Our life-science customers spin small sample tubes all day and ask for a compact machine that one person can place on a bench.
We want a benchtop laboratory centrifuge, cooled by room air, and plan to build 3,000 a year.

1. It takes 24 tubes of 1.5 or 2 mL, 10.8 mm in diameter, with hinged caps. Every tube in a run sees the same force, at least 19,000 g at its tip.
2. With a full load it reaches top speed within 30 s and stops within 30 s.
3. Closed, it is at most 310 mm wide, 410 mm deep and 300 mm high. It weighs at most 14 kg.
4. It runs on 230 V through an IEC 60320 C14 inlet. It draws at most 250 W, because several machines share a circuit.
5. Cooling air must not blow at the user, and chamber air must stay away from the electronics.
6. The loaded rotor closes against aerosols, by a gloved hand without tools. It lifts out for cleaning. The chamber holds a 50 mL spill.
7. The lid stays locked while the rotor turns and when the power fails, and a trapped sample can still be freed. A 100 N pull at the lid's front edge must not open it.
8. The lid opens at least 85 degrees and stays there by itself.
9. If the rotor bursts, its pieces stay inside, as IEC 61010-2-020 asks.
10. Users balance tubes by eye. Opposite tubes may differ by 0.5 g.
11. Speed and time are set and read at the front by a standing user, on a surface that can be wiped.

We have machining, sheet-metal, welding, moulding, casting, rubber, finishing and electronics capacity, in house or at regular suppliers, and we buy catalogue parts freely.

The designer's answer:

**Twenty-four tubes set the radius, and the radius sets the speed**

All tubes must see the same force, so they stand in one ring. Bores of 11.1 mm take the 10.8 mm tubes. With their mouths centred on a 55.5 mm radius they are 14.5 mm apart, which leaves about 3.4 mm of metal between them. Leaning 45 degrees, they end 85 mm from the axis.

Two staggered rings of twelve would ease the spacing. But with 14 mm between the rows, the inner tubes sit 10 mm nearer the axis and get about 12% less force. That breaks the first need.

At 85 mm, 19,000 g needs about 14,100 rpm. I choose 15,000 rpm (1,571 rad/s), which gives 1,571² × 0.085 / 9.81 = 21,400 g. The rotor is 175 mm across and its rim moves at 137 m/s. A plain aluminium ring at that speed carries 2,810 × 137² = 53 MPa. The bores raise this, so the rotor is 7075-T6, turned from bar, drilled on a tilted fixture, anodised and then balanced.

**Run-up time against the shared circuit**

The full rotor's inertia is estimated at 0.0047 kg m², so it stores ½ × 0.0047 × 1,571² = 5.8 kJ. Air drag at full speed is estimated at 115 W. If 225 W reached the rotor, run-up would take about 34 s, even without motor losses. At this speed, the 250 W limit and the 30 s limit therefore exclude each other.

I keep the run-up time, because users wait for it on every run. A 48 V, 500 W supply feeds a brushless motor with 0.35 N m peak torque. A 10 ohm resistor takes the braking energy.

**A vertical stack on soft mounts**

The motor stands directly under the rotor. A belt drive with the motor to one side would lower the machine, but the direct stack closes at 261 mm. The belt would save height that nobody needs, and add side load and dust.

A 0.5 g mismatch at about 75 mm radius makes 0.0005 × 0.075 × 1,571² = 93 N of rotating force. A rigid mounting would pass that to the bench. Three rubber mounts let the rotor turn about its own centre of mass instead. The rotor clears the bowl by 9 mm or more, and the collar on the motor's neck by 5 mm.

A cone on the shaft centres the rotor, and an M8 nut presses it down. At 2 kN and a friction of 0.1, the cone carries about 3.6 N m, ten times the motor's peak. Its 16.5 degree half angle is too steep to jam, so the rotor lifts off by hand once a 5 mm key has undone the nut.

**Closing the rotor by hand**

A 52 mm knob with an M20 × 1.5 thread draws the cover down. Three O-rings of 2 mm seal it: at the rim, under the knob's flange, and between knob and hub. They are squeezed 12, 25 and 12%. A circlip keeps knob and cover together when they are lifted.

**Steel round the rotor, plastic outside**

The lid's pull and a burst should both end in steel, so neither is left to the housing, but for a narrow gap at the deck and the rear duct. A 2 mm base, four posts and a 3 mm top frame make the chassis. The frame includes the hinge arms and carries the lock.

A 3 mm guard ring, 80 mm high, surrounds the whole height of rotor and cover. A 3 mm collar continues upward from the bowl's flange, and a 1.5 mm steel plate forms the lid's underside. Between the two, 8.5 mm is closed only by the deck's plastic. A 2 mm steel skirt under the plate therefore reaches through the deck's opening to 4 mm below the collar's top edge, and stops pieces that the plate throws outward. It stands in the hollow of the air guide, out of the airflow.

The bowl is drawn from 1 mm stainless steel with 15 mm corners. Its floor rises 7 mm round the motor hole, which holds about 150 mL.

**A lock that needs power only to open**

A holding magnet would be simple, but it lets go when the power fails. I use two steel hooks on the lid and two sprung catches on the chassis.

A single sliding bar could serve both hooks. A 176 × 20 × 3 mm steel bar with its plunger weighs about 110 g, and the 5 N return spring would give way at a sideways jolt of about 5 g. Two catches that turn opposite ways, joined by a link, balance each other.

Each catch reaches 4 mm in, through the full 3 mm of its hook. Its pivot lies under the hook to within 0.5 mm, so a pull on the lid hardly turns it. The solenoid's 5 mm stroke moves each nose 5 × 53 / 45 = 5.9 mm, enough to clear. One switch senses the right catch, the other the left hook. A rod pushed through a 5 mm hole in the right side moves the link by hand.

The lid turns on one rod and stops at 98.5 degrees against two screw heads. A double torsion spring holds it there, and lifts it a little after unlocking. The steel skirt adds 0.12 N m to the lid's weight about the hinge, so the spring is still wound up 14 degrees with the lid open. At 6 degrees it would hardly lift the lid.

**The rotor as the fan**

Air enters the lid through 11 slots in its plate and drops through a 35 mm opening over the rotor. The rotor throws it outward. It leaves through three channels under the deck and out at the back, apart from the boards. Carrying 115 W away at a 20 K rise takes 4.8 L/s, or 5 m/s through that opening. Base slots admit air past the electronics, and the supply has its own fan.

**The front panel**

The panel leans back 31.5 degrees towards a standing user. One polyester foil covers four embossed keys and is stuck round a clear pane over the display. Only the dial passes through it.

**Making 3,000 a year**

Housing, lid shell and air guide are injection moulded in ABS, with walls of 2.5 to 2.8 mm, draft and cored bosses. The housing needs slides for its side details.

Flat and bent steel parts are cut and folded from sheet, with a bend radius of one thickness in the 2 and 3 mm parts. Posts, rod, nut and knob are turned. The rim gasket and motor collar are compression moulded; the lid gasket is die-cut foam.

Motor, mounts, supply, solenoid, switches, display, encoder, inlet, O-rings and fasteners are bought.

**Order of assembly**

The lock is built on its tray and screwed under the frame, and bowl and posts follow. Motor, supply and main board go on the base. The panel parts go into the housing, then the chamber unit and the base enter from below. The inner lid is pinned to the hinge arms and its shell screwed on from beneath. Motor collar, rotor, nut and cover come last.

**Check against the brief**

The model below doesn't yet have the duct's baffle and the steel at the deck's gap asked for in 9. That holds up its release, and so do the buyer's answer to 4 and the solenoid's warm pull, described at the end.

1. Tubes and force: met at the tubes' tips. Even at 80 mm radius that is 20,100 g, and all 24 are alike. Liquid higher in a tube sees less.
2. Run-up and stop: to be tested; estimated at 24 and 22 s.
3. Size and mass: met, at 278 × 364 × 261 mm and about 12 kg.
4. Supply: inlet and voltage met. The 250 W limit is missed in run-up, which peaks at about 540 W; steady running is rated at 200 W. The buyer must choose between these peaks and a run-up of about 46 s at 250 W, with an estimated 15% of the 225 W lost in the motor and its torque held to 0.35 N m.
5. Air path: the outlet away from the user is met, at the back in its own duct. The gap under the motor collar stays open to the electronics, and only the rotor's suction keeps chamber air from leaving there, so that separation is to be tested. So is sample temperature.
6. Rotor closure and removal: met by hand closing and the self-releasing cone; tightness is to be tested. Spill: met, at about 150 mL.
7. Lock: it holds without power and has a hand release, so those are met. Locking until standstill depends on the controller and is to be tested, as is the 100 N pull, which puts about 70 N on each hook with the gasket's share.
8. Lid: met, at 98.5 degrees against 85. There it leans 8.5 degrees past upright, and the spring, still wound up 14 degrees, keeps it from falling shut.
9. Burst: missed. The rear duct is an opening in the steel. It needs a steel baffle, and the airflow past it has to be worked out again. The gap at the deck is a second opening: a small piece thrown off the cover's top at about 20 degrees upward passes under the skirt, over the collar and under the lid plate's front edge, and meets only plastic. It needs steel too. The rest is to be tested, above all the space between skirt and collar, where a steeper piece meets only the deck's plastic before the lid plate.
10. Unbalance: to be tested.
11. Panel: met. Display, keys and dial are at the front, on a face that leans back 31.5 degrees, and the closed foil and the pane can be wiped.

Two weak spots remain. The solenoid has 20 N, against an estimated 14 to 17 N that dry catches and the return spring need together. A warm coil pulls less, so its warm pull must be worked out before release, and a stronger solenoid fitted if that falls below 17 N. And a backward push of about 30 N at the top of the open lid tips the machine: 118 N × 118 mm / 490 mm = 28 N. It does stand the 10 degree tilt that IEC 61010-1 asks of bench equipment: to fall even sideways, where the feet end nearest to the middle, its centre of mass would have to lie about 105 mm / tan 10° = 595 mm up, higher than the open lid. The push itself stays open: rear feet set further back would help, and the buyer must be asked what push to expect.

design.py (build123d, millimetres) builds the pieces and their assembly, and ends with product, the parts list, where each made piece names the folder of its shop programs. Part 1 of 2:

FILE: design.py
import math
from functools import cache

from build123d import *


X, Y, Z = Vector(1, 0, 0), Vector(0, 1, 0), Vector(0, 0, 1)
UP = (Align.CENTER, Align.CENTER, Align.MIN)
DOWN = (Align.CENTER, Align.CENTER, Align.MAX)
SIDES = (1, -1)
THICK, THIN = 3, 2  # sheet gauges, each bent to an inside radius of one thickness

# Housing. The rotor's axis is z; plans are right halves, from front to back.
FOOT_H, DECK, WALL = 12, 215, 2.8
OPENING_R, COLLAR_R, COLLAR_H = 92, 102.5, 1
PLAN_LOW = [(0, -262), (80, -255), (121, -215), (130, -170), (135, -125), (139, -45), (134.5, 35), (128, 82), (121.5, 110), (108, 132), (84, 142.5), (45, 145), (0, 145.5)]
PLAN_HIGH = [(0, -255), (76, -248), (114, -211), (122.5, -169), (127.5, -125), (131.5, -45), (127, 35), (120.5, 81), (114.5, 107), (103, 128), (82, 138.5), (45, 141.5), (0, 142)]
PLAN_TOP = 240
NOSE_X = (0, 45, 80, 100, 118, 133, 146)
NOSE = {  # height: the front's y at each NOSE_X
    0: (-218.5, -215, -202, -187, -166, -141, -107),
    25: (-217.8, -214, -200.8, -185.4, -163.7, -137, -101.5),
    50: (-217, -213, -199.5, -183.5, -161, -132, -95),
    100: (-215, -211, -197.5, -179.5, -152, -117, -75),
    140: (-211.5, -207, -193.5, -174, -138, -94, -45),
    180: (-201.5, -197, -184, -165, -118, -57, 3),
    210: (-183, -178, -165, -148, -96, -25, 45),
    245: (-146, -141, -128, -108, -52, 19, 89)}
SHIELD = [  # height, y on the middle line, half width
    (28, -227, 40), (44, -218, 47), (58, -211, 58), (72, -207.5, 68), (90, -205, 73), (115, -200.5, 77),
    (145, -192.5, 81.5), (183, -175.5, 87), (208, -159, 90), (229, -139, 93), (248, -113, 96)]
SHIELD_R = 420
SHIELD_FLANK = [(3, 1), (6, 2.5), (10, 5), (16, 9), (24, 14)]  # beyond the half width, forward
SEAM = [(-56, 193), (-20, 205), (10, 214), (50, 221), (100, 223.5), (160, 223)]  # y, z of the lid's edge, from its wing backward
SEAM_RISE = 26.5  # degrees, from the wing forward
SKIRT = [(-110, 5), (-84, 50), (-34, 92), (54, 115), (160, 108)]  # y, z of the step below the dashes
SKIRT_SPREAD = (0.995, 1.027)  # its width, as a share of PLAN_LOW and PLAN_HIGH
DASH_W, DASH_DEPTH = 3.4, 1
DASHES = [  # y, z of both ends
    (-125, 39, -123, 44), (-116, 75, -114, 79), (-119, 55, -113, 65), (-111, 56, -108, 60), (-108, 45, -99, 59), (-110, 93, -107, 98),
    (-109, 76, -100, 90), (-98, 77, -87, 92), (-90, 74, -83, 83), (-83, 70, -72, 82), (-105, 106, -93, 124), (-89, 110, -84, 117),
    (-76, 106, -71, 112), (-86, 134, -75, 145), (-71, 130, -49, 149), (-65, 118, -51, 130), (-67, 100, -50, 115), (-54, 96, -35, 110),
    (-37, 121, -30, 126), (-18, 115, -13, 119), (-56, 160, -25, 179), (-37, 154, -20, 164), (-35, 137, -3, 153), (-3, 135, 9, 140),
    (-2, 119, 26, 128), (-6, 165, 19, 175), (21, 156, 42, 162), (23, 140, 53, 146), (54, 129, 64, 132), (5, 186, 11, 189), (28, 175, 32, 177),
    (33, 190, 55, 194), (53, 175, 84, 180), (65, 161, 77, 164), (71, 144, 93, 146), (78, 131, 84, 132), (93, 178, 101, 178)]
RELEASE_HOLE = (-99, 149)  # y, z: a rod pushed in here frees the lock
DECK_DOTS = [(s * x, y) for x, y in ((120, -21.5), (85, 122)) for s in SIDES]
HINGE_WELL, STRIP_Z, STRIP_T = (134, 27), 210.8, 1  # a steel strip closes the deck between the hinge arms
DUCT_HALF, DUCT_Z, CHANNELS, CHANNEL_PITCH = 57.5, 202.2, 3, 37.5  # the chamber's air leaves through the back wall, in a duct under the deck
CHANNEL = [(78, 34.4, 204.6, 211), (148, 36, 203.8, 211.8)]  # y, width, floor and roof at each end: it falls outward, and drains the strip
HOUSING_BOSSES = [(s * x, y) for x, y in ((102, -76), (92, 90)) for s in SIDES]

# Control panel: x across, y up the slope, z out of its face
PANEL_LEAN = 31.5
PANEL = Plane((0, -152, 193.5), X, (-Y).rotate(Axis.X, -PANEL_LEAN))
OVERLAY_TOP, OVERLAY_SIDE, OVERLAY_BOTTOM, OVERLAY_HALF, OVERLAY_T = 20.5, -63, -78, (65, 58), 0.3
RECESS_FLANK = 60
DISPLAY, PANE, PANE_T = (118, 27), (120.5, 29.5), 1
KEYS = [*((-44 + 26 * k, -39) for k in range(3)), (-7, -61.5)]
KEY, KEY_RISE, KEY_TRAVEL = (17, 12.5), 0.5, 0.3  # flat tops, embossed in the foil
DIAL_AT, DIAL_R, DIAL_H, ENCODER_BUSH = (36, -46.5), 14.5, 11, 7
BOARD_T, PANEL_BOARD_Z, STEM_H = 1.6, -9.7, 10
PANEL_BOARD, PANEL_BOARD_Y, PANEL_PLUG = (129, 92), -27.5, (48, -20)
PANEL_SCREWS, PANEL_PILOT = [(-56, -33), (56, -33), (-36, -66), (17, -68)], 2.3  # the pilots are drilled from the face, and the foil covers them

# Lid, drawn shut, with z = 0 on the underside of its plate
LID_Z, LID_OPEN, HINGE_Y, HINGE_H = 220, 98.5, 127, 13
LID_T, LID_WALL, LID_GAP = 1.5, 2.5, 0.8
PLATE = [(55, 137.5), (107, 99), (120.5, 0), (99, -119)]  # ends of its tangent arcs, from the back to the front corner
LID_PLAN = [(103, -125.5), (115, -102), (123.5, -70), (128, -35), (129.5, 2), (127.5, 42), (121.5, 82), (115, 106), (102, 126.5), (82, 137.5), (45, 140.5), (0, 141)]
LID_FRONT = -131.5
LID_CROWN = [(-5.5, -30), (-3.5, -15), (-1.5, -2), (0.7, 10), (4.3, 21), (8.5, 29), (15, 34.5), (27, 38.5), (45, 40.5), (70, 41)]  # inset from LID_PLAN, height
LID_TOP = LID_CROWN[-1][1]
LID_SCREWS = [(s * 90.5, y) for y in (-64, 62.5) for s in SIDES]
LID_VENTS = [((46, 96.5), (55.5, 91.5)), ((66.5, 84), (73, 79)), ((19.5, 117.5), (44.5, 115)), ((21, 129.5), (48.5, 126))]  # ends of the slots in the right half
VENT_W, VENT_R, MID_VENTS = 5, 106, (118.5, 130)
GUIDE_R, GUIDE_H, GUIDE_DISH, GUIDE_HOLE_R = 90.5, 17.5, 8, 17.5
LID_SKIRT = (81.5, 12.5)  # outer radius and depth: steel in the air guide's hollow, down to 4 mm below the guard collar's top edge
GUIDE_SCREWS = [tuple((85 * Y).rotate(Axis.Z, 120 * k + 180))[:2] for k in range(3)]
LID_GASKET_R, LID_GASKET_T, WINDOW_D = 96, 6, 24  # soft foam, 10 kPa; squeezed 30% with the lid locked
ARM_X, ARM_Y, ROD_D, PIVOT_D, STOP_R, STOP_D = 75, (108, 135.5), 5.8, 6, 9.5, 5.5  # the lid stops on the heads of two M3 cap screws
ROD_HALF, CLIP_X, CLIP_GROOVE = 80, 76.8, (4, 0.75)  # groove for DIN 6799 4
YOKE_X, EAR_R = ARM_X - THICK - 0.5, 5.8
LEG_X, WIRE, COIL_R, COIL_TURNS, COIL_PITCH, SPRING_LEG = 59.5, 2, 5, 11, 2.1, 40
PRELOAD = 14  # degrees that the spring is wound up with the lid open: once unlocked, the lid rises about 20 degrees and floats
HOOK_X, HOOK_Y, HOOK_W, HOOK_L, HOOK_EYE = 88, -106, 19, 31, (18, 25.2)
HOOK_LEAD, HOOK_SLOT = 1.2, (5.4, 28)  # slot and catch take a hook that is 1.2 off sideways or 2 fore and aft

# Chassis
BASE_TOP, FRAME_Z = FOOT_H + THIN, 198
FRAME_TOP = FRAME_Z + THICK
BASE = [(0, -213.5), (45, -208.5), (80, -194.5), (107, -171.5), (129.5, -136), (135, -45), (123, 82), (111.5, 118.5), (84, 138.5), (45, 141), (0, 141.5)]
FEET = [(s * x, y) for x, y in ((98, -130), (97, 110)) for s in SIDES]
POSTS, POST_D, POST_L, POST_THREAD = [(s * x, y) for x, y in ((92, -72), (72, 92)) for s in SIDES], 10, FRAME_Z - BASE_TOP, 13
BOWL_R, BOWL_FLANGE_R, BOWL_T, BOWL_Z, BOWL_HOLE, BOWL_CORNER, BOWL_LIP = 98, 122, 1, 118, 50, 15, 4
BOWL_DAM = (44, 30, 7)  # foot radius, top radius, height: the floor rises round the hole, and holds 150 mL of a spill
BOWL_H = FRAME_TOP + BOWL_T - BOWL_Z
GUARD_R, GUARD_H = 103, 80
COLLAR_GUARD_R, COLLAR_GUARD_H, COLLAR_GUARD_ARC = 105, 9.5, 292  # carries the steel on up to the deck, and is open only to the duct
MOUNTS, MOUNT_H, MOUNT_STUD = [tuple((50 * Y).rotate(Axis.Z, 120 * k))[:2] for k in range(3)], 20, 10
MOTOR_Z, MOTOR_D, MOTOR_H = BASE_TOP + MOUNT_H + THICK, 80, 74
MOTOR_SCREWS = [(a * 20, b * 20) for a in SIDES for b in SIDES]
NECK_R, NECK_H, COLLAR_SKIRT = 17, 22, 13
SUPPLY_AT, SUPPLY_SIZE, SUPPLY_SCREWS = (-90, 5), (58.5, 130, 86), [(a * 12 - 8, b * 46) for a in SIDES for b in SIDES]  # on its side, with its fan toward the motor
MAIN_AT, MAIN_BOARD, STANDOFF_H = (0, -122), (160, 110), 10
MAIN_SCREWS = [*((a * 75, b * 50) for a in SIDES for b in SIDES), (-18, 50)]
MAIN_PLUGS = {"supply": (-52, 48), "motor": (17, 48), "brake": (62, 48), "solenoid": (-72, -8), "lid": (28, -49), "sensors": (-72, -30), "panel": (-30, -49)}
RESISTOR_AT, RESISTOR_STUDS, RESISTOR_FOOT = (86, -8), [(a * 18.5, b * 17.5) for a in SIDES for b in SIDES], 3.7
SWITCH_AT, INLET_AT = (123, 68, 27.5), (0, 139, 35)
EARTHS = [(34, 112), (-34, 112), (-26, 45)]  # studs: one for the mains earth alone, and two that bond the motor across its rubber mounts
FUSE_AT, FUSE_DRAWER = (0, -9, -8), (24, 7, 16)  # in the inlet

# Lock. Two catches face each other and are linked, and the plunger runs against the link: a jolt from either side moves nothing.
# Every part stands in round holes, so that nothing has to be set.
PIVOT_X, PIVOT_Z, CATCH_Y, CATCH_TAIL, LINK_PIN = HOOK_X - 0.5, 142, -108, 45, (6, 22)
NOSE_Z, NOSE_IN, NOSE_BEVEL, NOSE_LAND = LID_Z - HOOK_EYE[1] + 0.1, 4, 55, 0.5
CATCH_BACK, CATCH_BUMP = 13, (-1.5, 41)  # from the pivot, outward and up
PLAY, BUSH_D, BUSH_JOURNAL, BUSH_FIT, BUSH_BORE, PIN_D = 0.2, 14, 8, 0.06, 5.2, 4
TRAY_Y, TRAY_SCREWS = CATCH_Y - 10, [(s * 83.5, -133) for s in SIDES]
BUSH_H, LINK_Y = CATCH_Y - THICK / 2 - PLAY - TRAY_Y, CATCH_Y - THICK / 2 - PLAY
BUSH_L = BUSH_H + THICK + 2 * PLAY
SOLENOID_SCREWS, PLUNGER_PIN, STROKE = (-10, -30), 24, 5
SOLENOID_AT = (PLUNGER_PIN - PIVOT_X, CATCH_Y, PIVOT_Z - CATCH_TAIL)
SLIDE_SPRING = dict(wire=0.8, outer=12, active_coils=4, free_length=20, fitted_length=12)
LID_SWITCH_T, LID_SWITCH_HOLES, SWITCH_STANDOFF = 10.3, [(-s * 11.1, s * 5.15) for s in SIDES], 8
LEVER_AT, LEVER_RISE, LEVER_PRESSED = (-8, 0, 9), 11.5, 1.8
SWITCH_Y = TRAY_Y - THICK + SWITCH_STANDOFF + LID_SWITCH_T / 2
LOCK_SWITCH = Plane((PIVOT_X + CATCH_BUMP[0] - 10, SWITCH_Y, PIVOT_Z + CATCH_BUMP[1] - 17), Z, X)  # closes when the right catch, the last in the chain, is 2 mm in
HOOK_SWITCH = Plane((17 - HOOK_X, SWITCH_Y, LID_Z - HOOK_L - 10), -X, Z)  # closes when the left hook is down
SWITCH_HOLES = [tuple(place.from_local_coords((x, 0, z)))[::2] for place in (LOCK_SWITCH, HOOK_SWITCH) for x, z in LID_SWITCH_HOLES]

# Rotor, with z = 0 on its lowest face
ROTOR_Z, ROTOR_R, ROTOR_H = 128, 87.5, 41
POCKETS, POCKET_D, POCKET_L, POCKET_LEAN, POCKET_MOUTH = 24, 11.1, 36, 45, (55.5, 32.5)  # for 1.5 and 2 mL tubes of 10.8 mm
WEB, TROUGH_R, TROUGH_ROUND, HUB_R = (10, 19), 49.5, 3, 15
RIM_R, RIM_IN, RIM_LEAD, SHOULDER = 65.65, 63.5, (0.9, 2.5), (68.5, 33)  # a tube's hinge has 11 mm beside the pocket's axis
FOOT_R, FOOT_ROUND, FLANK_Z = 77, 3, 11.5
CONE, CONE_TOP, SHAFT_HOLE, NUT_SEAT = (17, 10.5), 21, 10, 24
CONE_END = WEB[0] + (CONE_TOP - WEB[0]) * (CONE[0] - SHAFT_HOLE) / (CONE[0] - CONE[1])
HUB_THREAD, HUB_PITCH, HUB_BORE, HUB_BORE_Z, HUB_RELIEF = 20, 1.5, 24, 34, (20.4, 27)  # an inside thread, as the rim is in a threading tool's way; its three turns bear 20 times a hand's clamping
HUB_LEAD, HUB_PLAY, KNOB_PLAY = (0.75, 2), 0.06, 0.12  # each thread is cut so much off its basic size, which leaves 6H/6g after anodising
NUT_D, NUT_H, NUT_NECK, NUT_THREAD, NUT_DRILL, NUT_HEX = (14, 10), 26, 19, 12, 16, 5
COVER_T, COVER_R, COVER_SEAT, COVER_TOP, COVER_DISH, COVER_HOLE = 3, 68.5, 46, 50, (40, 55), 24.5
COVER_BORE, COVER_GROOVE = (65.8, 41.5), (67.4, 35, 37.7)  # radius and top of the turned face; root radius, from, to: speed presses the seal into its groove
KNOB_R, KNOB_H, KNOB_RECESS, KNOB_BORE, KNOB_NECK, KNOB_TIP = 26, 14, (23, 6.5), 15.5, 23.9, -18.3
KNOB_NECK_END, CLIP_SLOT, SEAL_SLOT, FACE_SLOT = -10.7, (22.9, -4.4, -3.1), (20.5, -9.4, -6.7), (18.5, 2.8, 1.5)  # the rim and hub seals are squeezed 12%


def mirrored(half):
    """A whole outline from its right half, which starts and ends on the middle line."""
    return [*half, *((-x, y) for x, y in half[-2:0:-1])]


def arcs(points):
    """Arcs through a start, then a middle and an end for each."""
    return [Edge.make_three_point_arc(*points[k:k + 3]) for k in range(0, len(points) - 1, 2)]


def inset(points, d):
    """The points moved by d to the left of the closed curve through them."""
    curve = Edge.make_spline([Vector(p) for p in points], periodic=True)
    return [(p[0] - d * t.Y, p[1] + d * t.X) for p in points for t in [curve.tangent_at(Vector(p))]]


def knots(points):
    steps = [math.dist(a, b) for a, b in zip(points, points[1:])]
    return [sum(steps[:k]) for k in range(len(points))]


def taper(*sections):
    """A ruled solid between closed splines, given as (points, z)."""
    like = knots([*sections[0][0], sections[0][0][0]])
    return Solid.make_loft([Wire([Edge.make_spline([Vector(*p, z) for p in points], periodic=True, parameters=like)]) for points, z in sections], True)


def skin(rows):
    """A smooth face through rows of points."""
    like = knots(rows[len(rows) // 2])
    return Shell.make_loft([Wire([Edge.make_spline([Vector(p) for p in row], parameters=like)]) for row in rows]).face()


def rounded(points):
    """A polygon as a face; a third number rounds that corner."""
    with BuildSketch() as outline:
        turn = sum(a[0] * b[1] - b[0] * a[1] for a, b in zip(points, [*points[1:], points[0]]))
        Polygon(*(p[:2] for p in points[::1 if turn > 0 else -1]), align=None)
        for x, y, r in (p for p in points if len(p) > 2):
            fillet(outline.vertices().sort_by_distance((x, y))[0], r)
    return outline.face()


def turned(points):
    """A body of revolution about z from its (r, z) outline."""
    with BuildPart() as body:
        with BuildSketch(Plane.XZ):
            add(rounded(points))
        revolve(axis=Axis.Z)
    return body.part


def elbow(centre, a, b, length, t):
    """A right-angle bend in sheet t about centre, whose outside faces a and b."""
    with BuildPart() as bend:
        with BuildSketch(Plane(centre, a, a.cross(b))):
            Circle(2 * t)
            Circle(t, mode=Mode.SUBTRACT)
            Rectangle(3 * t, 3 * t, align=Align.MIN, mode=Mode.INTERSECT)
        extrude(amount=length / 2, both=True)
    return bend.part


def slot(a, b, width):
    with BuildSketch() as outline:
        SlotCenterPoint((Vector(a) + Vector(b)) / 2, b, width)
    return outline.face()


def side_walls(w):
    return taper((inset(mirrored(PLAN_LOW), w), FOOT_H), (inset(mirrored(PLAN_HIGH), w), PLAN_TOP))


def nose(w):
    """All that lies more than w behind the bowed front."""
    face = skin([[(s * x, y, z) for s in (-1, 1) for x, y in list(zip(NOSE_X, ys))[::s] if x or s > 0] for z, ys in NOSE.items()])
    if w:
        inward = math.copysign(w, face.normal_at(0.5, 0.5).Y)
        face = skin([[tuple(face.position_at(u / 20, v / 9) + face.normal_at(u / 20, v / 9) * inward) for u in range(21)] for v in range(10)])
    return Solid.extrude(face, 400 * Y)


def shield():
    """The shallow scoop in the front: a bowed floor between blended flanks."""
    across = lambda half: [*((half * f, 0) for f in (0, 0.3, 0.6, 0.8, 0.92, 0.98)), *((half + d, rise) for d, rise in SHIELD_FLANK)]
    face = skin([[(s * x, y + x * x / (2 * SHIELD_R) - rise, z) for s in (-1, 1) for x, rise in across(half)[::s] if x or s > 0] for z, y, half in SHIELD])
    return Solid.extrude(face, -150 * Y)


def overlay_outline(grow=0):
    (top, low), y = OVERLAY_HALF, OVERLAY_SIDE
    with BuildSketch() as outline:
        with BuildLine():
            Polyline((low, y), (top, OVERLAY_TOP), (-top, OVERLAY_TOP), (-low, y))
            ThreePointArc((-low, y), (0, OVERLAY_BOTTOM), (low, y))
        make_face()
        fillet(outline.vertices().group_by(Axis.Y)[0], 20)
        fillet(outline.vertices().group_by(Axis.Y)[-1], 5)
        if grow:
            offset(amount=grow)
    return outline.face()


def recess(w):
    """The sunk panel, w deeper."""
    depth, floor = 20, overlay_outline(0.5 + w * math.tan(math.radians(45 - RECESS_FLANK / 2))).outer_wire()
    mouth = floor.offset_2d(depth * math.tan(math.radians(RECESS_FLANK)))
    return PANEL * Pos(0, 0, -w) * Solid.make_loft([floor, Pos(0, 0, depth) * mouth], True)


def below_seam(lift=0):
    (y, z), reach = SEAM[0], 120
    with BuildPart() as block:
        with BuildSketch(Plane.YZ) as side:
            with BuildLine():
                Spline(SEAM)
                Polyline(SEAM[-1], (SEAM[-1][0], -10), (-280, -10), (-280, 250), (y - reach, z + reach * math.tan(math.radians(SEAM_RISE))), (y, z))
            make_face()
            fillet(side.vertices().sort_by_distance((y, z))[0], 10)
        extrude(amount=160, both=True)
    return Pos(0, 0, lift) * block.part


def plate_outline(grow=0):
    with BuildSketch() as outline:
        with BuildLine():
            edge = Line((0, PLATE[0][1]), PLATE[0])
            for end in PLATE[1:]:
                edge = TangentArc(edge @ 1, end, tangent=edge % 1)
            Line(PLATE[-1], (0, PLATE[-1][1]))
            mirror(about=Plane.YZ)
        make_face()
        fillet(outline.vertices().group_by(Axis.Y)[0], 3)
        if grow:
            offset(amount=grow)
    return outline.face()


def round_plate(*steps):
    """A tapered plug round the lid plate's outline, given as (grow, z)."""
    edge = plate_outline().outer_wire()
    first = edge.param_at_point((0, PLATE[-1][1]))
    points = [tuple(edge @ ((first + k / 60) % 1))[:2] for k in range(60)]
    return taper(*((inset(points, -math.copysign(1, points[1][0]) * grow), z) for grow, z in steps))


def deck(w):
    """The hollow that the lid plate shuts into, w deeper."""
    return round_plate((3.7 + 0.7 * w, DECK - w), (12 + 1.05 * w, DECK + 25))


def rim_end(w):
    """The rim runs out at the back, where the lid swings down."""
    with BuildPart() as wedge:
        with BuildSketch(Plane.YZ), Locations((0, DECK - 1.15 * w)):
            Polygon((112, 15.3), (148, -4.5), (148, 15.3), align=None)
        extrude(amount=130, both=True)
    return wedge.part


def dashes():
    """The grooves in both sides, each with a flat floor along the wall."""
    floor, grooves = side_walls(DASH_DEPTH), []
    for dash in DASHES:
        (a, _), (b, normal) = (floor.find_intersection_points(Axis((100, *end), X))[-1] for end in (dash[:2], dash[2:]))
        along = (b - a).normalized()
        plane = Plane(a, along, normal - along * normal.dot(along))
        grooves.append(Solid.extrude(plane * slot((0, 0), ((b - a).length, 0), DASH_W), 5 * X))
    return [*grooves, *(groove.mirror(Plane.YZ) for groove in grooves)]


def channels():
    channel = Solid.make_loft([Pos(0, y, (low + high) / 2) * Rot(90, 0, 0) * Wire.make_rect(width, high - low) for y, width, low, high in CHANNEL])
    return [place * channel for place in GridLocations(CHANNEL_PITCH, 0, CHANNELS, 1)]

@cache
def housing_outside():
    """The housing as a solid block, with every recess and opening."""
    with BuildPart() as skirt:
        with BuildSketch(Plane.YZ):
            with BuildLine():
                Spline(SKIRT)
                Polyline(SKIRT[-1], (SKIRT[-1][0], SKIRT[0][1]), SKIRT[0])
            make_face()
        extrude(amount=160, both=True)
        add(taper(*(([(x * spread, y - 0.7) for x, y in mirrored(plan)], z) for plan, spread, z in zip((PLAN_LOW, PLAN_HIGH), SKIRT_SPREAD, (FOOT_H, PLAN_TOP)))), mode=Mode.INTERSECT)
    with BuildPart() as body:
        add(below_seam())
        add(side_walls(0), mode=Mode.INTERSECT)
        fillet([e for e in body.edges() if e.bounding_box().min.Z > 150], 2.5)
        add(round_plate((9.5, DECK - 27), (2.5, DECK + 3)) & side_walls(1))
        add(nose(0), mode=Mode.INTERSECT)
        add(skirt.part)
        for cutter in (rim_end(0), deck(0), shield(), recess(0), dashes()):
            add(cutter, mode=Mode.SUBTRACT)
        # deck: collar, arrow for the way of turning, opening, dots
        add(turned([(0, DECK), (COLLAR_R, DECK), (COLLAR_R - 3, DECK + COLLAR_H), (0, DECK + COLLAR_H)]))
        with BuildSketch(Plane.XY.offset(DECK)):
            Polygon((99, 58), (103.5, 61), (97, 71), (89, 80.5), (91, 82.5), (76, 86.5), (83, 75), (85.5, 77), (93, 68), align=None)
        extrude(amount=0.4)
        add(turned([(0, DECK - 5), (OPENING_R - 0.1, DECK - 5), (OPENING_R + 0.1, DECK + 3), (0, DECK + 3)]), mode=Mode.SUBTRACT)
        with Locations(Plane.XY.offset(DECK)), Locations(DECK_DOTS):
            Cylinder(1.5, 2, mode=Mode.SUBTRACT)
        # slots for the hooks and hinge arms, the well between the arms, and the air channels under it
        with BuildSketch(Plane.XY.offset(DECK - 5)):
            with Locations([(s * HOOK_X, HOOK_Y - 1) for s in SIDES]):
                RectangleRounded(6, HOOK_SLOT[1], 1)
            with Locations([(s * ARM_X, sum(ARM_Y) / 2) for s in SIDES]):
                RectangleRounded(5.5, 30, 1)
        extrude(amount=5.5, mode=Mode.SUBTRACT)
        with BuildSketch(Plane.XY.offset(STRIP_Z)), Locations((0, sum(ARM_Y) / 2)):
            RectangleRounded(*HINGE_WELL, 1)
        extrude(amount=5, taper=-1, mode=Mode.SUBTRACT)
        add(channels(), mode=Mode.SUBTRACT)
        # panel: the openings and the pane's rebate run level, as their slide draws
        with BuildSketch(PANEL.offset(-PANE_T)):
            RectangleRounded(*DISPLAY, 1)
            with Locations(KEYS):
                SlotOverall(*KEY)
            with Locations(DIAL_AT):
                Circle(ENCODER_BUSH / 2 + 1.4)
        extrude(amount=WALL - 0.6, dir=Y, both=True, mode=Mode.SUBTRACT)
        skew = PANE_T * math.tan(math.radians(PANEL_LEAN))
        with BuildSketch(PANEL.offset(-PANE_T)), Locations((0, skew / 2)):
            RectangleRounded(PANE[0] + 0.2, PANE[1] + 0.2 + skew, 2)
        extrude(amount=2 * PANE_T, dir=-Y, mode=Mode.SUBTRACT)
        with BuildSketch(Plane.YZ.offset(110)):
            with Locations(RELEASE_HOLE):
                Circle(2.5)
            with Locations((SWITCH_AT[1], FOOT_H + 11.5)):
                Trapezoid(31, 25, 87)
        extrude(amount=35, mode=Mode.SUBTRACT)
        with BuildSketch(Plane.XZ.offset(-130)), Locations((INLET_AT[0], FOOT_H + 19.5)):  # for the mains plug
            Trapezoid(42, 41, 87)
        extrude(amount=-20, mode=Mode.SUBTRACT)
    return body.part


@cache
def housing_room():
    """The room inside the housing, less its bosses and the duct."""
    with BuildPart() as duct:
        with BuildSketch(Plane.XY.offset(DUCT_Z)):
            Rectangle(2 * DUCT_HALF, 150, align=(Align.CENTER, Align.MIN))
        extrude(amount=16, taper=-0.6)
        with Locations((0, 0, DUCT_Z)):
            Cone(BOWL_R + 0.2, BOWL_R, 16, align=UP, mode=Mode.SUBTRACT)
    with BuildPart() as room:
        add([below_seam(-1.1 * WALL), round_plate((9.5 - WALL, DECK - 28), (2.5 - WALL, DECK + 2))])
        add(side_walls(WALL), mode=Mode.INTERSECT)
        add(nose(WALL), mode=Mode.INTERSECT)
        for cutter in (rim_end(WALL), deck(WALL), Pos(0, 0.95 * WALL, -0.45 * WALL) * shield(), recess(WALL), duct.part):
            add(cutter, mode=Mode.SUBTRACT)
        with Locations(HOUSING_BOSSES):
            add(turned([(1.4, FRAME_TOP), (3.6, FRAME_TOP), (3.8, DECK), (1.3, DECK)]), mode=Mode.SUBTRACT)
        run = 0.5 - PANEL_BOARD_Z / math.tan(math.radians(PANEL_LEAN))
        pad = Solid.make_loft([Pos(0, 0, PANEL_BOARD_Z) * Wire.make_rect(5.7, 5.7), Pos(0, run / 2) * Wire.make_rect(5.95, 5.7 + run)])
        with Locations(PANEL), Locations(PANEL_SCREWS):  # pads for the board, filled upward so that the core draws
            add(pad, mode=Mode.SUBTRACT)
    return room.part


def make_housing():
    with BuildPart() as housing:
        add(housing_outside())
        add(housing_room(), mode=Mode.SUBTRACT)
        with Locations(PANEL), Locations(PANEL_SCREWS):
            Cylinder(PANEL_PILOT / 2, -PANEL_BOARD_Z, align=DOWN, mode=Mode.SUBTRACT)
    return housing.part


def overlay_blank():
    with BuildPart() as blank:
        with BuildSketch():
            add(overlay_outline())
            RectangleRounded(*DISPLAY, 1, mode=Mode.SUBTRACT)
            with Locations(DIAL_AT):
                Circle(ENCODER_BUSH / 2 + 0.05, mode=Mode.SUBTRACT)
        extrude(amount=OVERLAY_T)
    return blank.part


def key_bosses():
    with BuildPart() as bosses:
        with BuildSketch(), Locations(KEYS):
            SlotOverall(*(size + 2 * KEY_RISE for size in KEY))
        extrude(amount=KEY_RISE, taper=45)
    return bosses.part


def make_overlay():
    """One self-adhesive foil, closed over the keys and stuck to the pane all round."""
    with BuildPart() as overlay:
        add([overlay_blank(), Pos(0, 0, OVERLAY_T) * key_bosses()])
        add(key_bosses(), mode=Mode.SUBTRACT)
    return overlay.part


def make_display_pane():
    with BuildPart() as pane:
        with BuildSketch():
            RectangleRounded(*PANE, 2)
        extrude(amount=PANE_T)
    return pane.part


def make_hinge_strip():
    with BuildPart() as strip:
        with BuildSketch():
            RectangleRounded(*(size - 0.5 for size in HINGE_WELL), 1)
            with Locations([(s * LEG_X, HINGE_Y + COIL_R - sum(ARM_Y) / 2 - 0.2) for s in SIDES]):
                Circle(WIRE / 2 + 0.6, mode=Mode.SUBTRACT)
        extrude(amount=STRIP_T)
    return strip.part


def make_dial():
    with BuildPart() as dial:
        add(turned([(DIAL_R - 1.8, 1), (DIAL_R, 1), (DIAL_R - 0.5, DIAL_H - 1.5, 3), (4, DIAL_H, 25), (0, DIAL_H), (0, 2.5), (4.8, 2.5), (4.9, DIAL_H - 2), (DIAL_R - 2.2, DIAL_H - 3.1, 1.2)]))
        with BuildSketch():  # three crush ribs grip a 6 mm encoder shaft with a flat
            Circle(3.05)
            with Locations((0, 3.55)):
                Rectangle(8, 4, mode=Mode.SUBTRACT)
            with Locations((0, 1.8), *PolarLocations(3.3, 2, 210, 240)):
                Circle(0.4, mode=Mode.SUBTRACT)
        extrude(amount=DIAL_H - 2.2, mode=Mode.SUBTRACT)
    return dial.part


def board(size, centre, holes):
    with BuildPart() as bare:
        with BuildSketch():
            with Locations(centre):
                Rectangle(*size)
            with Locations(holes):
                Circle(1.6, mode=Mode.SUBTRACT)
        extrude(amount=BOARD_T)
    return bare.part


def make_panel_board():
    with BuildPart() as panel:
        add(board(PANEL_BOARD, (0, PANEL_BOARD_Y), PANEL_SCREWS))
        with BuildSketch(), Locations(DIAL_AT), GridLocations(0, 11.2, 1, 2):  # for the encoder's lugs
            SlotOverall(2.8, 1.5)
        extrude(amount=BOARD_T, mode=Mode.SUBTRACT)
    return panel.part


def make_main_board():
    return board(MAIN_BOARD, (0, 0), MAIN_SCREWS)


@cache
def lid_body(w):
    """The lid's dome, w inside its outer face."""
    half, back, wires = max(x for x, y in LID_PLAN), LID_PLAN[-1][1], []
    plan, crown = [*LID_PLAN, *((-x, y) for x, y in LID_PLAN[-2::-1])], Edge.make_spline([Vector(p) for p in LID_CROWN])
    for k in range(21):
        d, z, _ = crown @ (k / 20) + (crown % (k / 20)).cross(w * Z)
        shrunk = lambda x, y: Vector(x * (1 - d / half), LID_FRONT + d + (y - LID_FRONT) * (1 - 2 * d / (back - LID_FRONT)), z if k < 20 else LID_TOP - w)
        side = [shrunk(*p) for p in plan]
        wires.append(Wire([Edge.make_spline(side, parameters=knots(plan)), Edge.make_spline([side[-1], shrunk(0, LID_FRONT), side[0]])]))
    return Solid.make_loft(wires)


@cache
def lid_room():
    """All that lies under the lid shell: less the rim round the plate, four bosses and two seats for the spring."""
    seat = (HINGE_Y - SPRING_LEG, HINGE_H + COIL_R - 0.2)
    with BuildPart() as ribs:
        extrude(plate_outline(1.9), LID_TOP, Z, taper=-0.6)
        extrude(plate_outline(0.5), LID_TOP, Z, taper=0.6, mode=Mode.SUBTRACT)
        with BuildSketch(Plane.YZ):
            Polygon((HINGE_Y, -1), (150, -1), (150, 45), (HINGE_Y + 1, 45), align=None)
        extrude(amount=130, both=True, mode=Mode.SUBTRACT)
        with Locations(LID_SCREWS):
            add(turned([(1.72, LID_T), (4.2, LID_T), (4.55, LID_TOP), (1.36, LID_TOP)]))
        with BuildSketch(Plane.XY.offset(seat[1] - 0.5)), Locations([(s * 20, seat[0]) for s in SIDES]):
            Rectangle(1.6, 14)
        extrude(amount=24, taper=-0.6)
        with BuildSketch(Plane.YZ), Locations((seat[0], seat[1] - 1)):
            SlotCenterToCenter(2, WIRE + 0.4, rotation=90)
        extrude(amount=25, both=True, mode=Mode.SUBTRACT)
    with BuildPart() as room:
        add([lid_body(LID_WALL), below_seam(LID_GAP - LID_Z)])
        add(ribs.part, mode=Mode.SUBTRACT)
        for x, width, high in ((ARM_X, 8, 28), (LEG_X, 5, 23)):  # notches for the hinge arms and the spring's legs
            with BuildSketch(Plane.XZ.offset(-122)), Locations([(s * x, high / 2 - 1) for s in SIDES]):
                Trapezoid(width, high + 2, 89)
            extrude(amount=-25)
        with Locations((0, 0, LID_TOP)):
            Cylinder(WINDOW_D / 2, 8)
    return room.part


def make_lid_shell():
    with BuildPart() as shell:
        add(lid_body(0))
        add(lid_room(), mode=Mode.SUBTRACT)
    return shell.part


def make_window():
    r = WINDOW_D / 2 - 0.1
    return turned([(0, 0.7), (r - 2, 0.7), (r - 1.8, -1.8), (r + 4, -1.8), (r + 4, 0), (r, 0), (r - 0.05, LID_WALL), (0, LID_WALL)])


def make_lid_plate():
    with BuildPart() as plate:
        with BuildSketch():
            add(plate_outline())
            Circle(GUIDE_HOLE_R, mode=Mode.SUBTRACT)
            for a, b in LID_VENTS:
                add([slot((s * a[0], a[1]), (s * b[0], b[1]), VENT_W) for s in SIDES], mode=Mode.SUBTRACT)
            with BuildLine(mode=Mode.PRIVATE) as bow:
                CenterArc((0, 0), VENT_R, 81.5, 17)
            SlotArc(bow.wire(), VENT_W, mode=Mode.SUBTRACT)
            with Locations([(0, y) for y in MID_VENTS]):
                SlotCenterToCenter(12.5, VENT_W, mode=Mode.SUBTRACT)
            for holes, d in ((LID_SCREWS, 4.5), (GUIDE_SCREWS, 3.4)):
                with Locations(holes):
                    Circle(d / 2, mode=Mode.SUBTRACT)
            with Locations([(s * (HOOK_X - 0.9), HOOK_Y) for s in SIDES]):
                RectangleRounded(7.6, HOOK_W + 2, 1, mode=Mode.SUBTRACT)
            with Locations([(s * ARM_X, ARM_Y[0] + 20) for s in SIDES]):
                RectangleRounded(8.5, 41, 0.8, mode=Mode.SUBTRACT)
            add([slot((s * LEG_X, HINGE_Y + 1.5), (s * LEG_X, HINGE_Y + 15), 3.5) for s in SIDES], mode=Mode.SUBTRACT)
        extrude(amount=LID_T)
    return plate.part


def make_air_guide():
    r, h, w, hole = GUIDE_R, GUIDE_H, LID_WALL, GUIDE_HOLE_R
    with BuildPart() as guide:
        add(turned([(r, 0), (r - 0.3, -7.5), (r - 1.3, -8.5), (r - 1.6, -h, 4), (82, -h, 6), (62, -GUIDE_DISH, 20), (hole + 0.2, -GUIDE_DISH, 4), (hole, 0),
                    (hole + w, 0), (hole + w + 0.2, w - GUIDE_DISH, 1.5), (62.5, w - GUIDE_DISH, 22), (82.5, w - h, 3.5), (r - 1.6 - w, w - h, 1.5), (r - w - 0.5, 0)]))
        with Locations(GUIDE_SCREWS):
            add(turned([(1.15, 0), (2.9, 0), (3.1, -15.5), (0, -15.5), (0, -12), (1.05, -12)]))
    return guide.part


def ring(outer, inner, high):
    with BuildPart() as tube:
        Cylinder(outer, high, align=UP)
        Cylinder(inner, high, align=UP, mode=Mode.SUBTRACT)
    return tube.part


def make_lid_gasket():
    return ring(LID_GASKET_R, GUIDE_R + 0.2, LID_GASKET_T)


def make_lid_skirt():
    r, deep = LID_SKIRT
    return ring(r, r - THIN, deep)


def make_hook(lead=HOOK_LEAD):
    t = THICK
    with BuildPart() as hook:
        with BuildSketch(Plane.YZ):
            add(rounded([(-HOOK_W / 2, LID_T - t), (-HOOK_W / 2, -HOOK_L, 2), (HOOK_W / 2, -HOOK_L, 2), (HOOK_W / 2, LID_T - t)]))
            with Locations((0, -sum(HOOK_EYE) / 2)):
                RectangleRounded(HOOK_W - 6, HOOK_EYE[1] - HOOK_EYE[0], 1, mode=Mode.SUBTRACT)
        extrude(amount=t / 2, both=True)
        if lead:
            with BuildSketch(Plane.XZ), Locations([(s * t / 2, -HOOK_L) for s in SIDES]):
                RegularPolygon(lead, 4)
            extrude(amount=HOOK_W, both=True, mode=Mode.SUBTRACT)
        add(elbow((-1.5 * t, 0, LID_T - t), X, Z, HOOK_W, t))
        with Locations((-1.5 * t - 8, 0, LID_T)):  # foot
            Box(16, HOOK_W, t, align=UP)
    return hook.part


def make_hinge_yoke():
    t, front, back, low, top = THICK, 99, HINGE_Y + EAR_R, LID_T + 2 * THICK, HINGE_H + EAR_R
    stop = HINGE_H + STOP_R * math.cos(math.radians(LID_OPEN)) - STOP_D / 2
    with BuildPart() as yoke:
        with BuildSketch(Plane.YZ.offset(YOKE_X - t / 2)):
            add(rounded([(front, low), (back, low), (back, top, 5.6), (HINGE_Y - EAR_R, top, 5.6), (HINGE_Y - EAR_R, stop, 1.5), (113, stop, 2), (113, top, 2), (front, top, 2)]))
            with Locations((HINGE_Y, HINGE_H)):
                Circle(PIVOT_D / 2, mode=Mode.SUBTRACT)
        extrude(amount=t)
        root = YOKE_X - 1.5 * t
        add(elbow((root, (front + back) / 2, low), -Z, X, back - front, t))
        with BuildSketch(Plane.XY.offset(LID_T)):
            add(rounded([(0, front), (root, front), (root, back), (root - 4.5, back, 1), (root - 4.5, 122, 2), (50, 122, 2), (50, 112, 2), (0, 112)]))
            with Locations((0, 105.5)):
                RectangleRounded(40, 6, 2, mode=Mode.SUBTRACT)
        extrude(amount=t)
        mirror(about=Plane.YZ)
    return yoke.part


def make_hinge_rod():
    (root, width), r = CLIP_GROOVE, ROD_D / 2
    half = [(r, CLIP_X), (root / 2, CLIP_X), (root / 2, CLIP_X + width), (r, CLIP_X + width), (r, ROD_HALF - 0.5), (r - 0.5, ROD_HALF), (0, ROD_HALF)]
    return turned([*half, *((x, -z) for x, z in half[::-1])])


def make_lid_spring():
    """A double torsion spring about x, as it sits with the lid open; its coils are drawn as rings"""
    inner, r = LEG_X - COIL_PITCH * (COIL_TURNS + (90 - LID_OPEN) / 360), WIRE / 2
    with BuildPart() as spring:
        with BuildLine(Plane.XZ.offset(-COIL_R)) as loop:
            FilletPolyline((-inner, 0), (-inner, SPRING_LEG), (inner, SPRING_LEG), (inner, 0), radius=COIL_R)
        with BuildSketch(Plane.XY), Locations((-inner, COIL_R)):
            Circle(r - 0.01)
        add(sweep(path=loop.wire(), mode=Mode.PRIVATE).rotate(Axis.X, 90 - LID_OPEN))
        for s in SIDES:
            with Locations((s * LEG_X, COIL_R)):
                Cylinder(r - 0.01, SPRING_LEG, align=DOWN)
            with Locations(Plane.YZ.offset(s * (LEG_X + inner) / 2 - (LEG_X - inner + WIRE) / 2)):
                add(ring(COIL_R + r, COIL_R - r, LEG_X - inner + WIRE))
    return spring.part


def make_base():
    t = THIN
    (sx, sy, sz), (ix, iy, iz) = SWITCH_AT, INLET_AT
    with BuildPart() as base:
        with BuildSketch():
            with BuildLine():
                add(arcs([*mirrored(BASE), BASE[0]]))
            make_face()
            with Locations((sx + 3, sy)):
                RectangleRounded(20, 38, 1.4, mode=Mode.SUBTRACT)
            with Locations((ix, iy + 3)):
                RectangleRounded(50, 20, 1.4, mode=Mode.SUBTRACT)
            with Locations((sx - 2 * t - 2, sy)):
                Rectangle(4, 32)
            with Locations((ix, iy - 2 * t - 2)):
                Rectangle(44, 4)
            for centre, holes, d in (((0, 0), POSTS + MOUNTS, 5.5), (SUPPLY_AT, SUPPLY_SCREWS, 3.4), (MAIN_AT, MAIN_SCREWS, 4.2), (RESISTOR_AT, RESISTOR_STUDS, 4), ((0, 0), EARTHS[:2], 4)):
                with Locations(centre), Locations(holes):
                    Circle(d / 2, mode=Mode.SUBTRACT)
            for y, count in ((-192, 7), (85, 11)):  # the rotor draws air in here, past the board, the supply and the motor
                with Locations((0, y)), GridLocations(11, 0, count, 1):
                    SlotOverall(22, 5, rotation=90, mode=Mode.SUBTRACT)
        extrude(amount=t)
        add([elbow((sx - 2 * t, sy, 2 * t), -Z, X, 32, t), elbow((ix, iy - 2 * t, 2 * t), -Z, Y, 44, t)])
        for plane, u, z, width, cut_out in ((Plane.YZ.offset(sx - t), sy, sz, 32, (19.2, 12.9)), (Plane.XZ.offset(-iy), ix, iz, 44, (31.2, 27.2))):  # rocker switch; fused IEC 60320 C14 inlet
            with BuildSketch(plane), Locations((u, 0)):
                top = z - FOOT_H + cut_out[1] / 2 + 5
                add(rounded([(-width / 2, 2 * t), (width / 2, 2 * t), (width / 2, top, 3), (-width / 2, top, 3)]))
                with Locations((0, z - FOOT_H)):
                    Rectangle(*cut_out, mode=Mode.SUBTRACT)
            extrude(amount=t)
    return base.part


def make_post():
    r, drill = POST_D / 2, POST_THREAD + 3
    half = [(r, POST_L / 2 - 0.5), (r - 0.5, POST_L / 2), (2.5, POST_L / 2), (2.5, POST_L / 2 - POST_THREAD), (2.1, POST_L / 2 - POST_THREAD), (2.1, POST_L / 2 - drill), (0, POST_L / 2 - drill - 1.25)]
    return turned([*half, *((x, -z) for x, z in half[::-1])])

def make_frame():
    t, (front, back), pivot = THICK, ARM_Y, LID_Z + HINGE_H - FRAME_Z
    root = ARM_X - 1.5 * t
    with BuildPart() as frame:
        with BuildSketch(Plane.YZ.offset(ARM_X - t / 2)):
            add(rounded([(front, 2 * t), (back, 2 * t), (back, pivot, 10), (HINGE_Y + 4, pivot + 13.7, 4), (front + 7, pivot + 13.7, 8), (front, pivot + 7, 8)]))
            for up, d in ((0, PIVOT_D), (STOP_R, 3)):
                with Locations((HINGE_Y, pivot + up)):
                    Circle(d / 2, mode=Mode.SUBTRACT)
        extrude(amount=t)
        add(elbow((root, (front + back) / 2, 2 * t), -Z, X, back - front, t))
        with BuildSketch():
            add(rounded([(0, -124), (69, -124, 3), (69, -140, 3), (98, -140, 5), (109, -112, 10), (115, -65), (119, 0), (115, 60), (103, front - 6, 6), (root - 3, front - 6, 2), (root - 3, front, 2), (root, front), (root, back),
                         (root - 4, back), (root - 8, back + 2.2), (0, back + 2.2)]))
            Circle(GUARD_R - 0.5, mode=Mode.SUBTRACT)
            for holes, d in ((POSTS, 5.5), (HOUSING_BOSSES, 4), (TRAY_SCREWS, 5), ([(LEG_X, HINGE_Y + COIL_R - 0.5)], WIRE + 1)):
                with Locations(holes):
                    Circle(d / 2, mode=Mode.SUBTRACT)
            with Locations((HOOK_X, HOOK_Y - 1)):
                RectangleRounded(*HOOK_SLOT, 1.5, mode=Mode.SUBTRACT)
            with Locations((HOOK_X + 6.5, CATCH_Y)):  # for the catch's horn
                RectangleRounded(19, THICK + 2.4, 1.5, mode=Mode.SUBTRACT)
        extrude(amount=t)
        mirror(about=Plane.YZ)
    return frame.part


def make_guard_ring():
    return ring(GUARD_R + THICK, GUARD_R, GUARD_H)


def make_guard_collar():
    with BuildPart() as collar:
        with BuildSketch(Plane.YZ.rotated((0, 0, -COLLAR_GUARD_ARC / 2))), Locations((-COLLAR_GUARD_R, 0)):
            Rectangle(THICK, COLLAR_GUARD_H, align=(Align.MAX, Align.MIN))
        revolve(axis=Axis.Z, revolution_arc=COLLAR_GUARD_ARC)
    return collar.part


def bowl_face(t):
    """The bowl's section from its dam to its flange, t under the inner face."""
    (foot, top, high), lean = BOWL_DAM, t * 0.24
    return [(top - lean, high - t, 7 - t), (foot - lean, -t, 8 + t), (BOWL_R + t, -t, BOWL_CORNER + t), (BOWL_R + t, BOWL_H - t, BOWL_LIP - t)]


def make_bowl():
    t, high = BOWL_T, BOWL_DAM[2]
    with BuildPart() as bowl:
        add(turned([(BOWL_HOLE / 2, high), *bowl_face(0), (BOWL_FLANGE_R, BOWL_H), (BOWL_FLANGE_R, BOWL_H - t), *bowl_face(t)[::-1], (BOWL_HOLE / 2, high - t)]))
        with Locations([(x, y, BOWL_H) for x, y in POSTS]):
            Hole(2.75, t)
    return bowl.part


def make_rim_gasket():
    r, top = BOWL_R - 0.1, DECK - WALL - FRAME_TOP - BOWL_T + 1.6
    with BuildPart() as gasket:
        add(turned([(r - 3, -8), (r, -8), (r, 0), (r + 6, 0), (r + 6, 3), (r, 3), (r, top - 7), (r - 2.2, top), (r - 3, top)]))  # a lip, so that it does not lift the deck
        with Locations((0, r, CHANNEL[0][2] - BOWL_Z - BOWL_H)):  # outlet to the duct
            Box(CHANNELS * CHANNEL_PITCH - 3, 60, top, align=UP, mode=Mode.SUBTRACT)
        with BuildSketch():
            Rectangle(2 * DUCT_HALF + 1, 2 * r, align=(Align.CENTER, Align.MIN))
            Circle(r, mode=Mode.SUBTRACT)
        extrude(amount=3, mode=Mode.SUBTRACT)
    return gasket.part


def make_motor_plate():
    with BuildPart() as plate:
        with BuildSketch():
            Circle(60)
            with Locations((0, 9)):  # flats clear the supply and the motor's leads
                Rectangle(106, 104, mode=Mode.INTERSECT)
            Circle(12, mode=Mode.SUBTRACT)
            with Locations(MOUNTS + MOTOR_SCREWS):
                Circle(2.75, mode=Mode.SUBTRACT)
            with Locations(EARTHS[2]):
                Circle(2, mode=Mode.SUBTRACT)
        extrude(amount=THICK)
    return plate.part


def make_motor_collar():
    """Grips the motor's neck, buffers it in the bowl's hole, and sheds spills beyond the dam; air comes in under its skirt."""
    r, h = NECK_R - 0.6, NECK_H
    return turned([(r, 0), (r + 2.6, 0), (r + 2.6, h - 2, 1), (39.5, h - 4, 2), (41, COLLAR_SKIRT), (43, COLLAR_SKIRT), (41, h - 2.1, 4), (r, h)])


def make_lock_tray():
    t, side, top, (sx, sy) = THICK, PIVOT_X + CATCH_BACK - THICK, FRAME_Z - 2 * THICK, TRAY_SCREWS[0]
    inner, wall, stop = 2 * sx - side, Plane.XZ.offset(-TRAY_Y), (PIVOT_Z - 44, PIVOT_Z - 32)
    with BuildPart() as tray:
        with BuildSketch(wall):
            add(rounded([(side, top), (-side, top), (-side, 128, 8), (-62, 88, 5), (-24, 88, 5), (-10, 122, 10), (66, 122, 10), (82, stop[0], 3), (side, stop[0])]))
            with Locations((0, 155)):
                RectangleRounded(96, 34, 8, mode=Mode.SUBTRACT)
            for holes, d in (([(s * PIVOT_X, PIVOT_Z) for s in SIDES], 5), (SWITCH_HOLES, 4.2), ([(SOLENOID_AT[0] - z, SOLENOID_AT[2]) for z in SOLENOID_SCREWS], 3.2)):
                with Locations(holes):
                    Circle(d / 2, mode=Mode.SUBTRACT)
        extrude(amount=t)
        add([elbow((s * sx, TRAY_Y - 2 * t, top), Y, Z, side - inner, t) for s in SIDES])
        with BuildSketch(Plane.XY.offset(FRAME_Z - t)):
            add(rounded([(inner, TRAY_Y - 2 * t), (inner, sy - 7, 3), (side, sy - 7, 3), (side, TRAY_Y - 2 * t)]))
            with Locations((sx, sy)):
                Circle(2.65, mode=Mode.SUBTRACT)
            mirror(about=Plane.YZ)
        extrude(amount=t)
        add(elbow((side, TRAY_Y + t, sum(stop) / 2), -Y, X, stop[1] - stop[0], t))
        with Locations((side + 1.5 * t, TRAY_Y + t + 6, sum(stop) / 2)):  # the right catch comes home on this tab
            Box(t, 12, stop[1] - stop[0])
    return tray.part


def make_catch():
    """x runs outward and y up from its pivot, which lies under the hook: the lid's pull cannot turn it."""
    tip, nose, (bx, by), back, end = HOOK_X + THICK / 2 - NOSE_IN - PIVOT_X, NOSE_Z - PIVOT_Z, CATCH_BUMP, CATCH_BACK, -CATCH_TAIL - 6
    horn = nose + NOSE_LAND + 5.5 * math.tan(math.radians(NOSE_BEVEL))
    with BuildPart() as catch:
        with BuildSketch():
            add(rounded([(tip, nose), (tip + 6, nose, 0.6), (tip + 6, by + 3, 1.5), (bx, by + 3, 2.2), (bx, by - 1.5, 2), (0.5, by - 5, 2), (0.5, 12, 5), (-9, 5, 8), (-9, -5, 8), (-1, -16, 8),
                         (-5, end + 12, 8), (-5, end, 3), (4, end, 3), (back, end + 11, 3), (back, nose, 4), (tip + 7.5, horn, 1), (tip + 5.5, horn, 1), (tip, nose + NOSE_LAND)]))
            Circle(BUSH_JOURNAL / 2, mode=Mode.SUBTRACT)
            with Locations([(LINK_PIN[0], s * LINK_PIN[1]) for s in SIDES]):
                Circle(PIN_D / 2 + 0.025, mode=Mode.SUBTRACT)
            with Locations((0, -CATCH_TAIL)):
                SlotOverall(4.8, 3.2, rotation=90, mode=Mode.SUBTRACT)
        extrude(amount=THICK / 2, both=True)
    return catch.part


def link_pins():
    """x and z of the link's pins: under the right pivot, and over the left one."""
    return [(s * (PIVOT_X + LINK_PIN[0]), PIVOT_Z - s * LINK_PIN[1]) for s in SIDES]


def make_latch_slide():
    """The bar that links the catches."""
    t, ((x, z), left), (ry, rz), root = THIN, link_pins(), RELEASE_HOLE, PIVOT_X + CATCH_BACK + 6
    with BuildPart() as slide:
        with BuildSketch(Plane.XZ.offset(-LINK_Y)):
            add(slot(left, (x, z), 11))
            add(rounded([(x, z - 3), (root, z + 6, 8), (root, rz + 8), (x + 4.5, rz + 8, 3), (x + 4.5, z + 11, 5), (x, z + 3)]))
            with Locations(link_pins()):
                Circle(PIN_D / 2 + 0.025, mode=Mode.SUBTRACT)
        extrude(amount=t)
        add(elbow((root, LINK_Y + t, rz), -Y, X, 16, t))
        with BuildSketch(Plane.YZ.offset(root + t)):  # the release rod pushes this tab
            add(rounded([(LINK_Y + t, rz - 8), (ry + 7, rz - 8, 3), (ry + 7, rz + 8, 3), (LINK_Y + t, rz + 8)]))
        extrude(amount=t)
    return slide.part


def make_slide_bush():
    r, bore = (BUSH_JOURNAL - BUSH_FIT) / 2, BUSH_BORE / 2
    return turned([(bore, 0), (BUSH_D / 2, 0), (BUSH_D / 2, BUSH_H), (r, BUSH_H), (r, BUSH_L), (bore, BUSH_L)])


def make_slide_spring():
    r = SLIDE_SPRING["outer"] / 2
    return ring(r, r - SLIDE_SPRING["wire"], SLIDE_SPRING["fitted_length"])


def pocket_axes():
    """The middle of each pocket's mouth, and the way into it."""
    mouth, way = Vector(POCKET_MOUTH[0], 0, POCKET_MOUTH[1]), (-Z).rotate(Axis.Y, -POCKET_LEAN)
    return [tuple(v.rotate(Axis.Z, 360 / POCKETS * k) for v in (mouth, way)) for k in range(POCKETS)]


def make_rotor():
    """After anodising it is balanced to G2.5, by spot-drilling the flat of its foot; the spots are not drawn"""
    (mr, mz), (sr, sz), (under, floor), (relief, relief_z) = POCKET_MOUTH, SHOULDER, WEB, HUB_RELIEF
    with BuildPart() as rotor:
        add(turned([
            (CONE[0] / 2, under), (FOOT_R - under, under), (FOOT_R, 0), (ROTOR_R, 0, FOOT_ROUND), (ROTOR_R, FLANK_Z, FOOT_ROUND),  # underside without a boss
            (sr, FLANK_Z + ROTOR_R - sr), (sr, sz), (RIM_R, sz), (RIM_R, ROTOR_H - RIM_LEAD[1]), (RIM_R - RIM_LEAD[0], ROTOR_H),
            (RIM_IN, ROTOR_H), (RIM_IN, mz + RIM_IN - mr), (TROUGH_R, mz + TROUGH_R - mr), (TROUGH_R, floor, TROUGH_ROUND), (HUB_R, floor, TROUGH_ROUND), (HUB_R, ROTOR_H),
            (HUB_BORE / 2 + HUB_LEAD[0], ROTOR_H), (HUB_BORE / 2, ROTOR_H - HUB_LEAD[1]), (HUB_BORE / 2, HUB_BORE_Z), (HUB_THREAD / 2, HUB_BORE_Z), (HUB_THREAD / 2, relief_z),
            (relief / 2, relief_z), (relief / 2, NUT_SEAT), (SHAFT_HOLE / 2, NUT_SEAT), (SHAFT_HOLE / 2, CONE_END)]))
        r = POCKET_D / 2
        with Locations([Plane(mouth, z_dir=way) for mouth, way in pocket_axes()]):
            add(turned([(0, -2), (r, -2), (r, POCKET_L), (0, POCKET_L + r * math.tan(math.radians(31)))]), mode=Mode.SUBTRACT)
    return rotor.part


def make_rotor_nut():
    big, small = (d / 2 for d in NUT_D)
    with BuildPart() as nut:
        add(turned([(4, 0), (big, 0), (big, NUT_NECK - 2), (small, NUT_NECK), (small, NUT_H - 0.5), (small - 0.5, NUT_H), (NUT_HEX / 2, NUT_H),
                    (NUT_HEX / 2, NUT_DRILL + 0.55), (3.4, NUT_DRILL), (3.4, NUT_THREAD), (4, NUT_THREAD)]))
        with BuildSketch(Plane.XY.offset(NUT_DRILL)):  # for an ISO 2936 key of 5 mm
            RegularPolygon(NUT_HEX / 2 + 0.05, 6, major_radius=False)
        extrude(amount=NUT_H, mode=Mode.SUBTRACT)
    return nut.part


def cover_face(t):
    """The cover's section from the axis outward, t under its upper face."""
    (inner, outer), lean = COVER_DISH, t * 0.13
    return [(inner + lean, COVER_SEAT - t, 8 + t), (outer + lean, COVER_TOP - t, 10 - t), (COVER_R - t, COVER_TOP - t, 9 - t), (COVER_R - t, SHOULDER[1] + 0.1)]


def make_rotor_cover():
    hole, edge, (r, top), (root, low, high) = COVER_HOLE / 2, cover_face(0)[-1][1], COVER_BORE, COVER_GROOVE
    with BuildPart() as cover:
        add(turned([(hole, COVER_SEAT), *cover_face(0), *cover_face(COVER_T)[::-1], (hole, COVER_SEAT - COVER_T)]))
        add(turned([(0, edge), (r + 0.5, edge), (r, edge + 0.5), (r, low), (root, low), (root, high), (r, high), (r, top), (0, top)]), mode=Mode.SUBTRACT)
    return cover.part
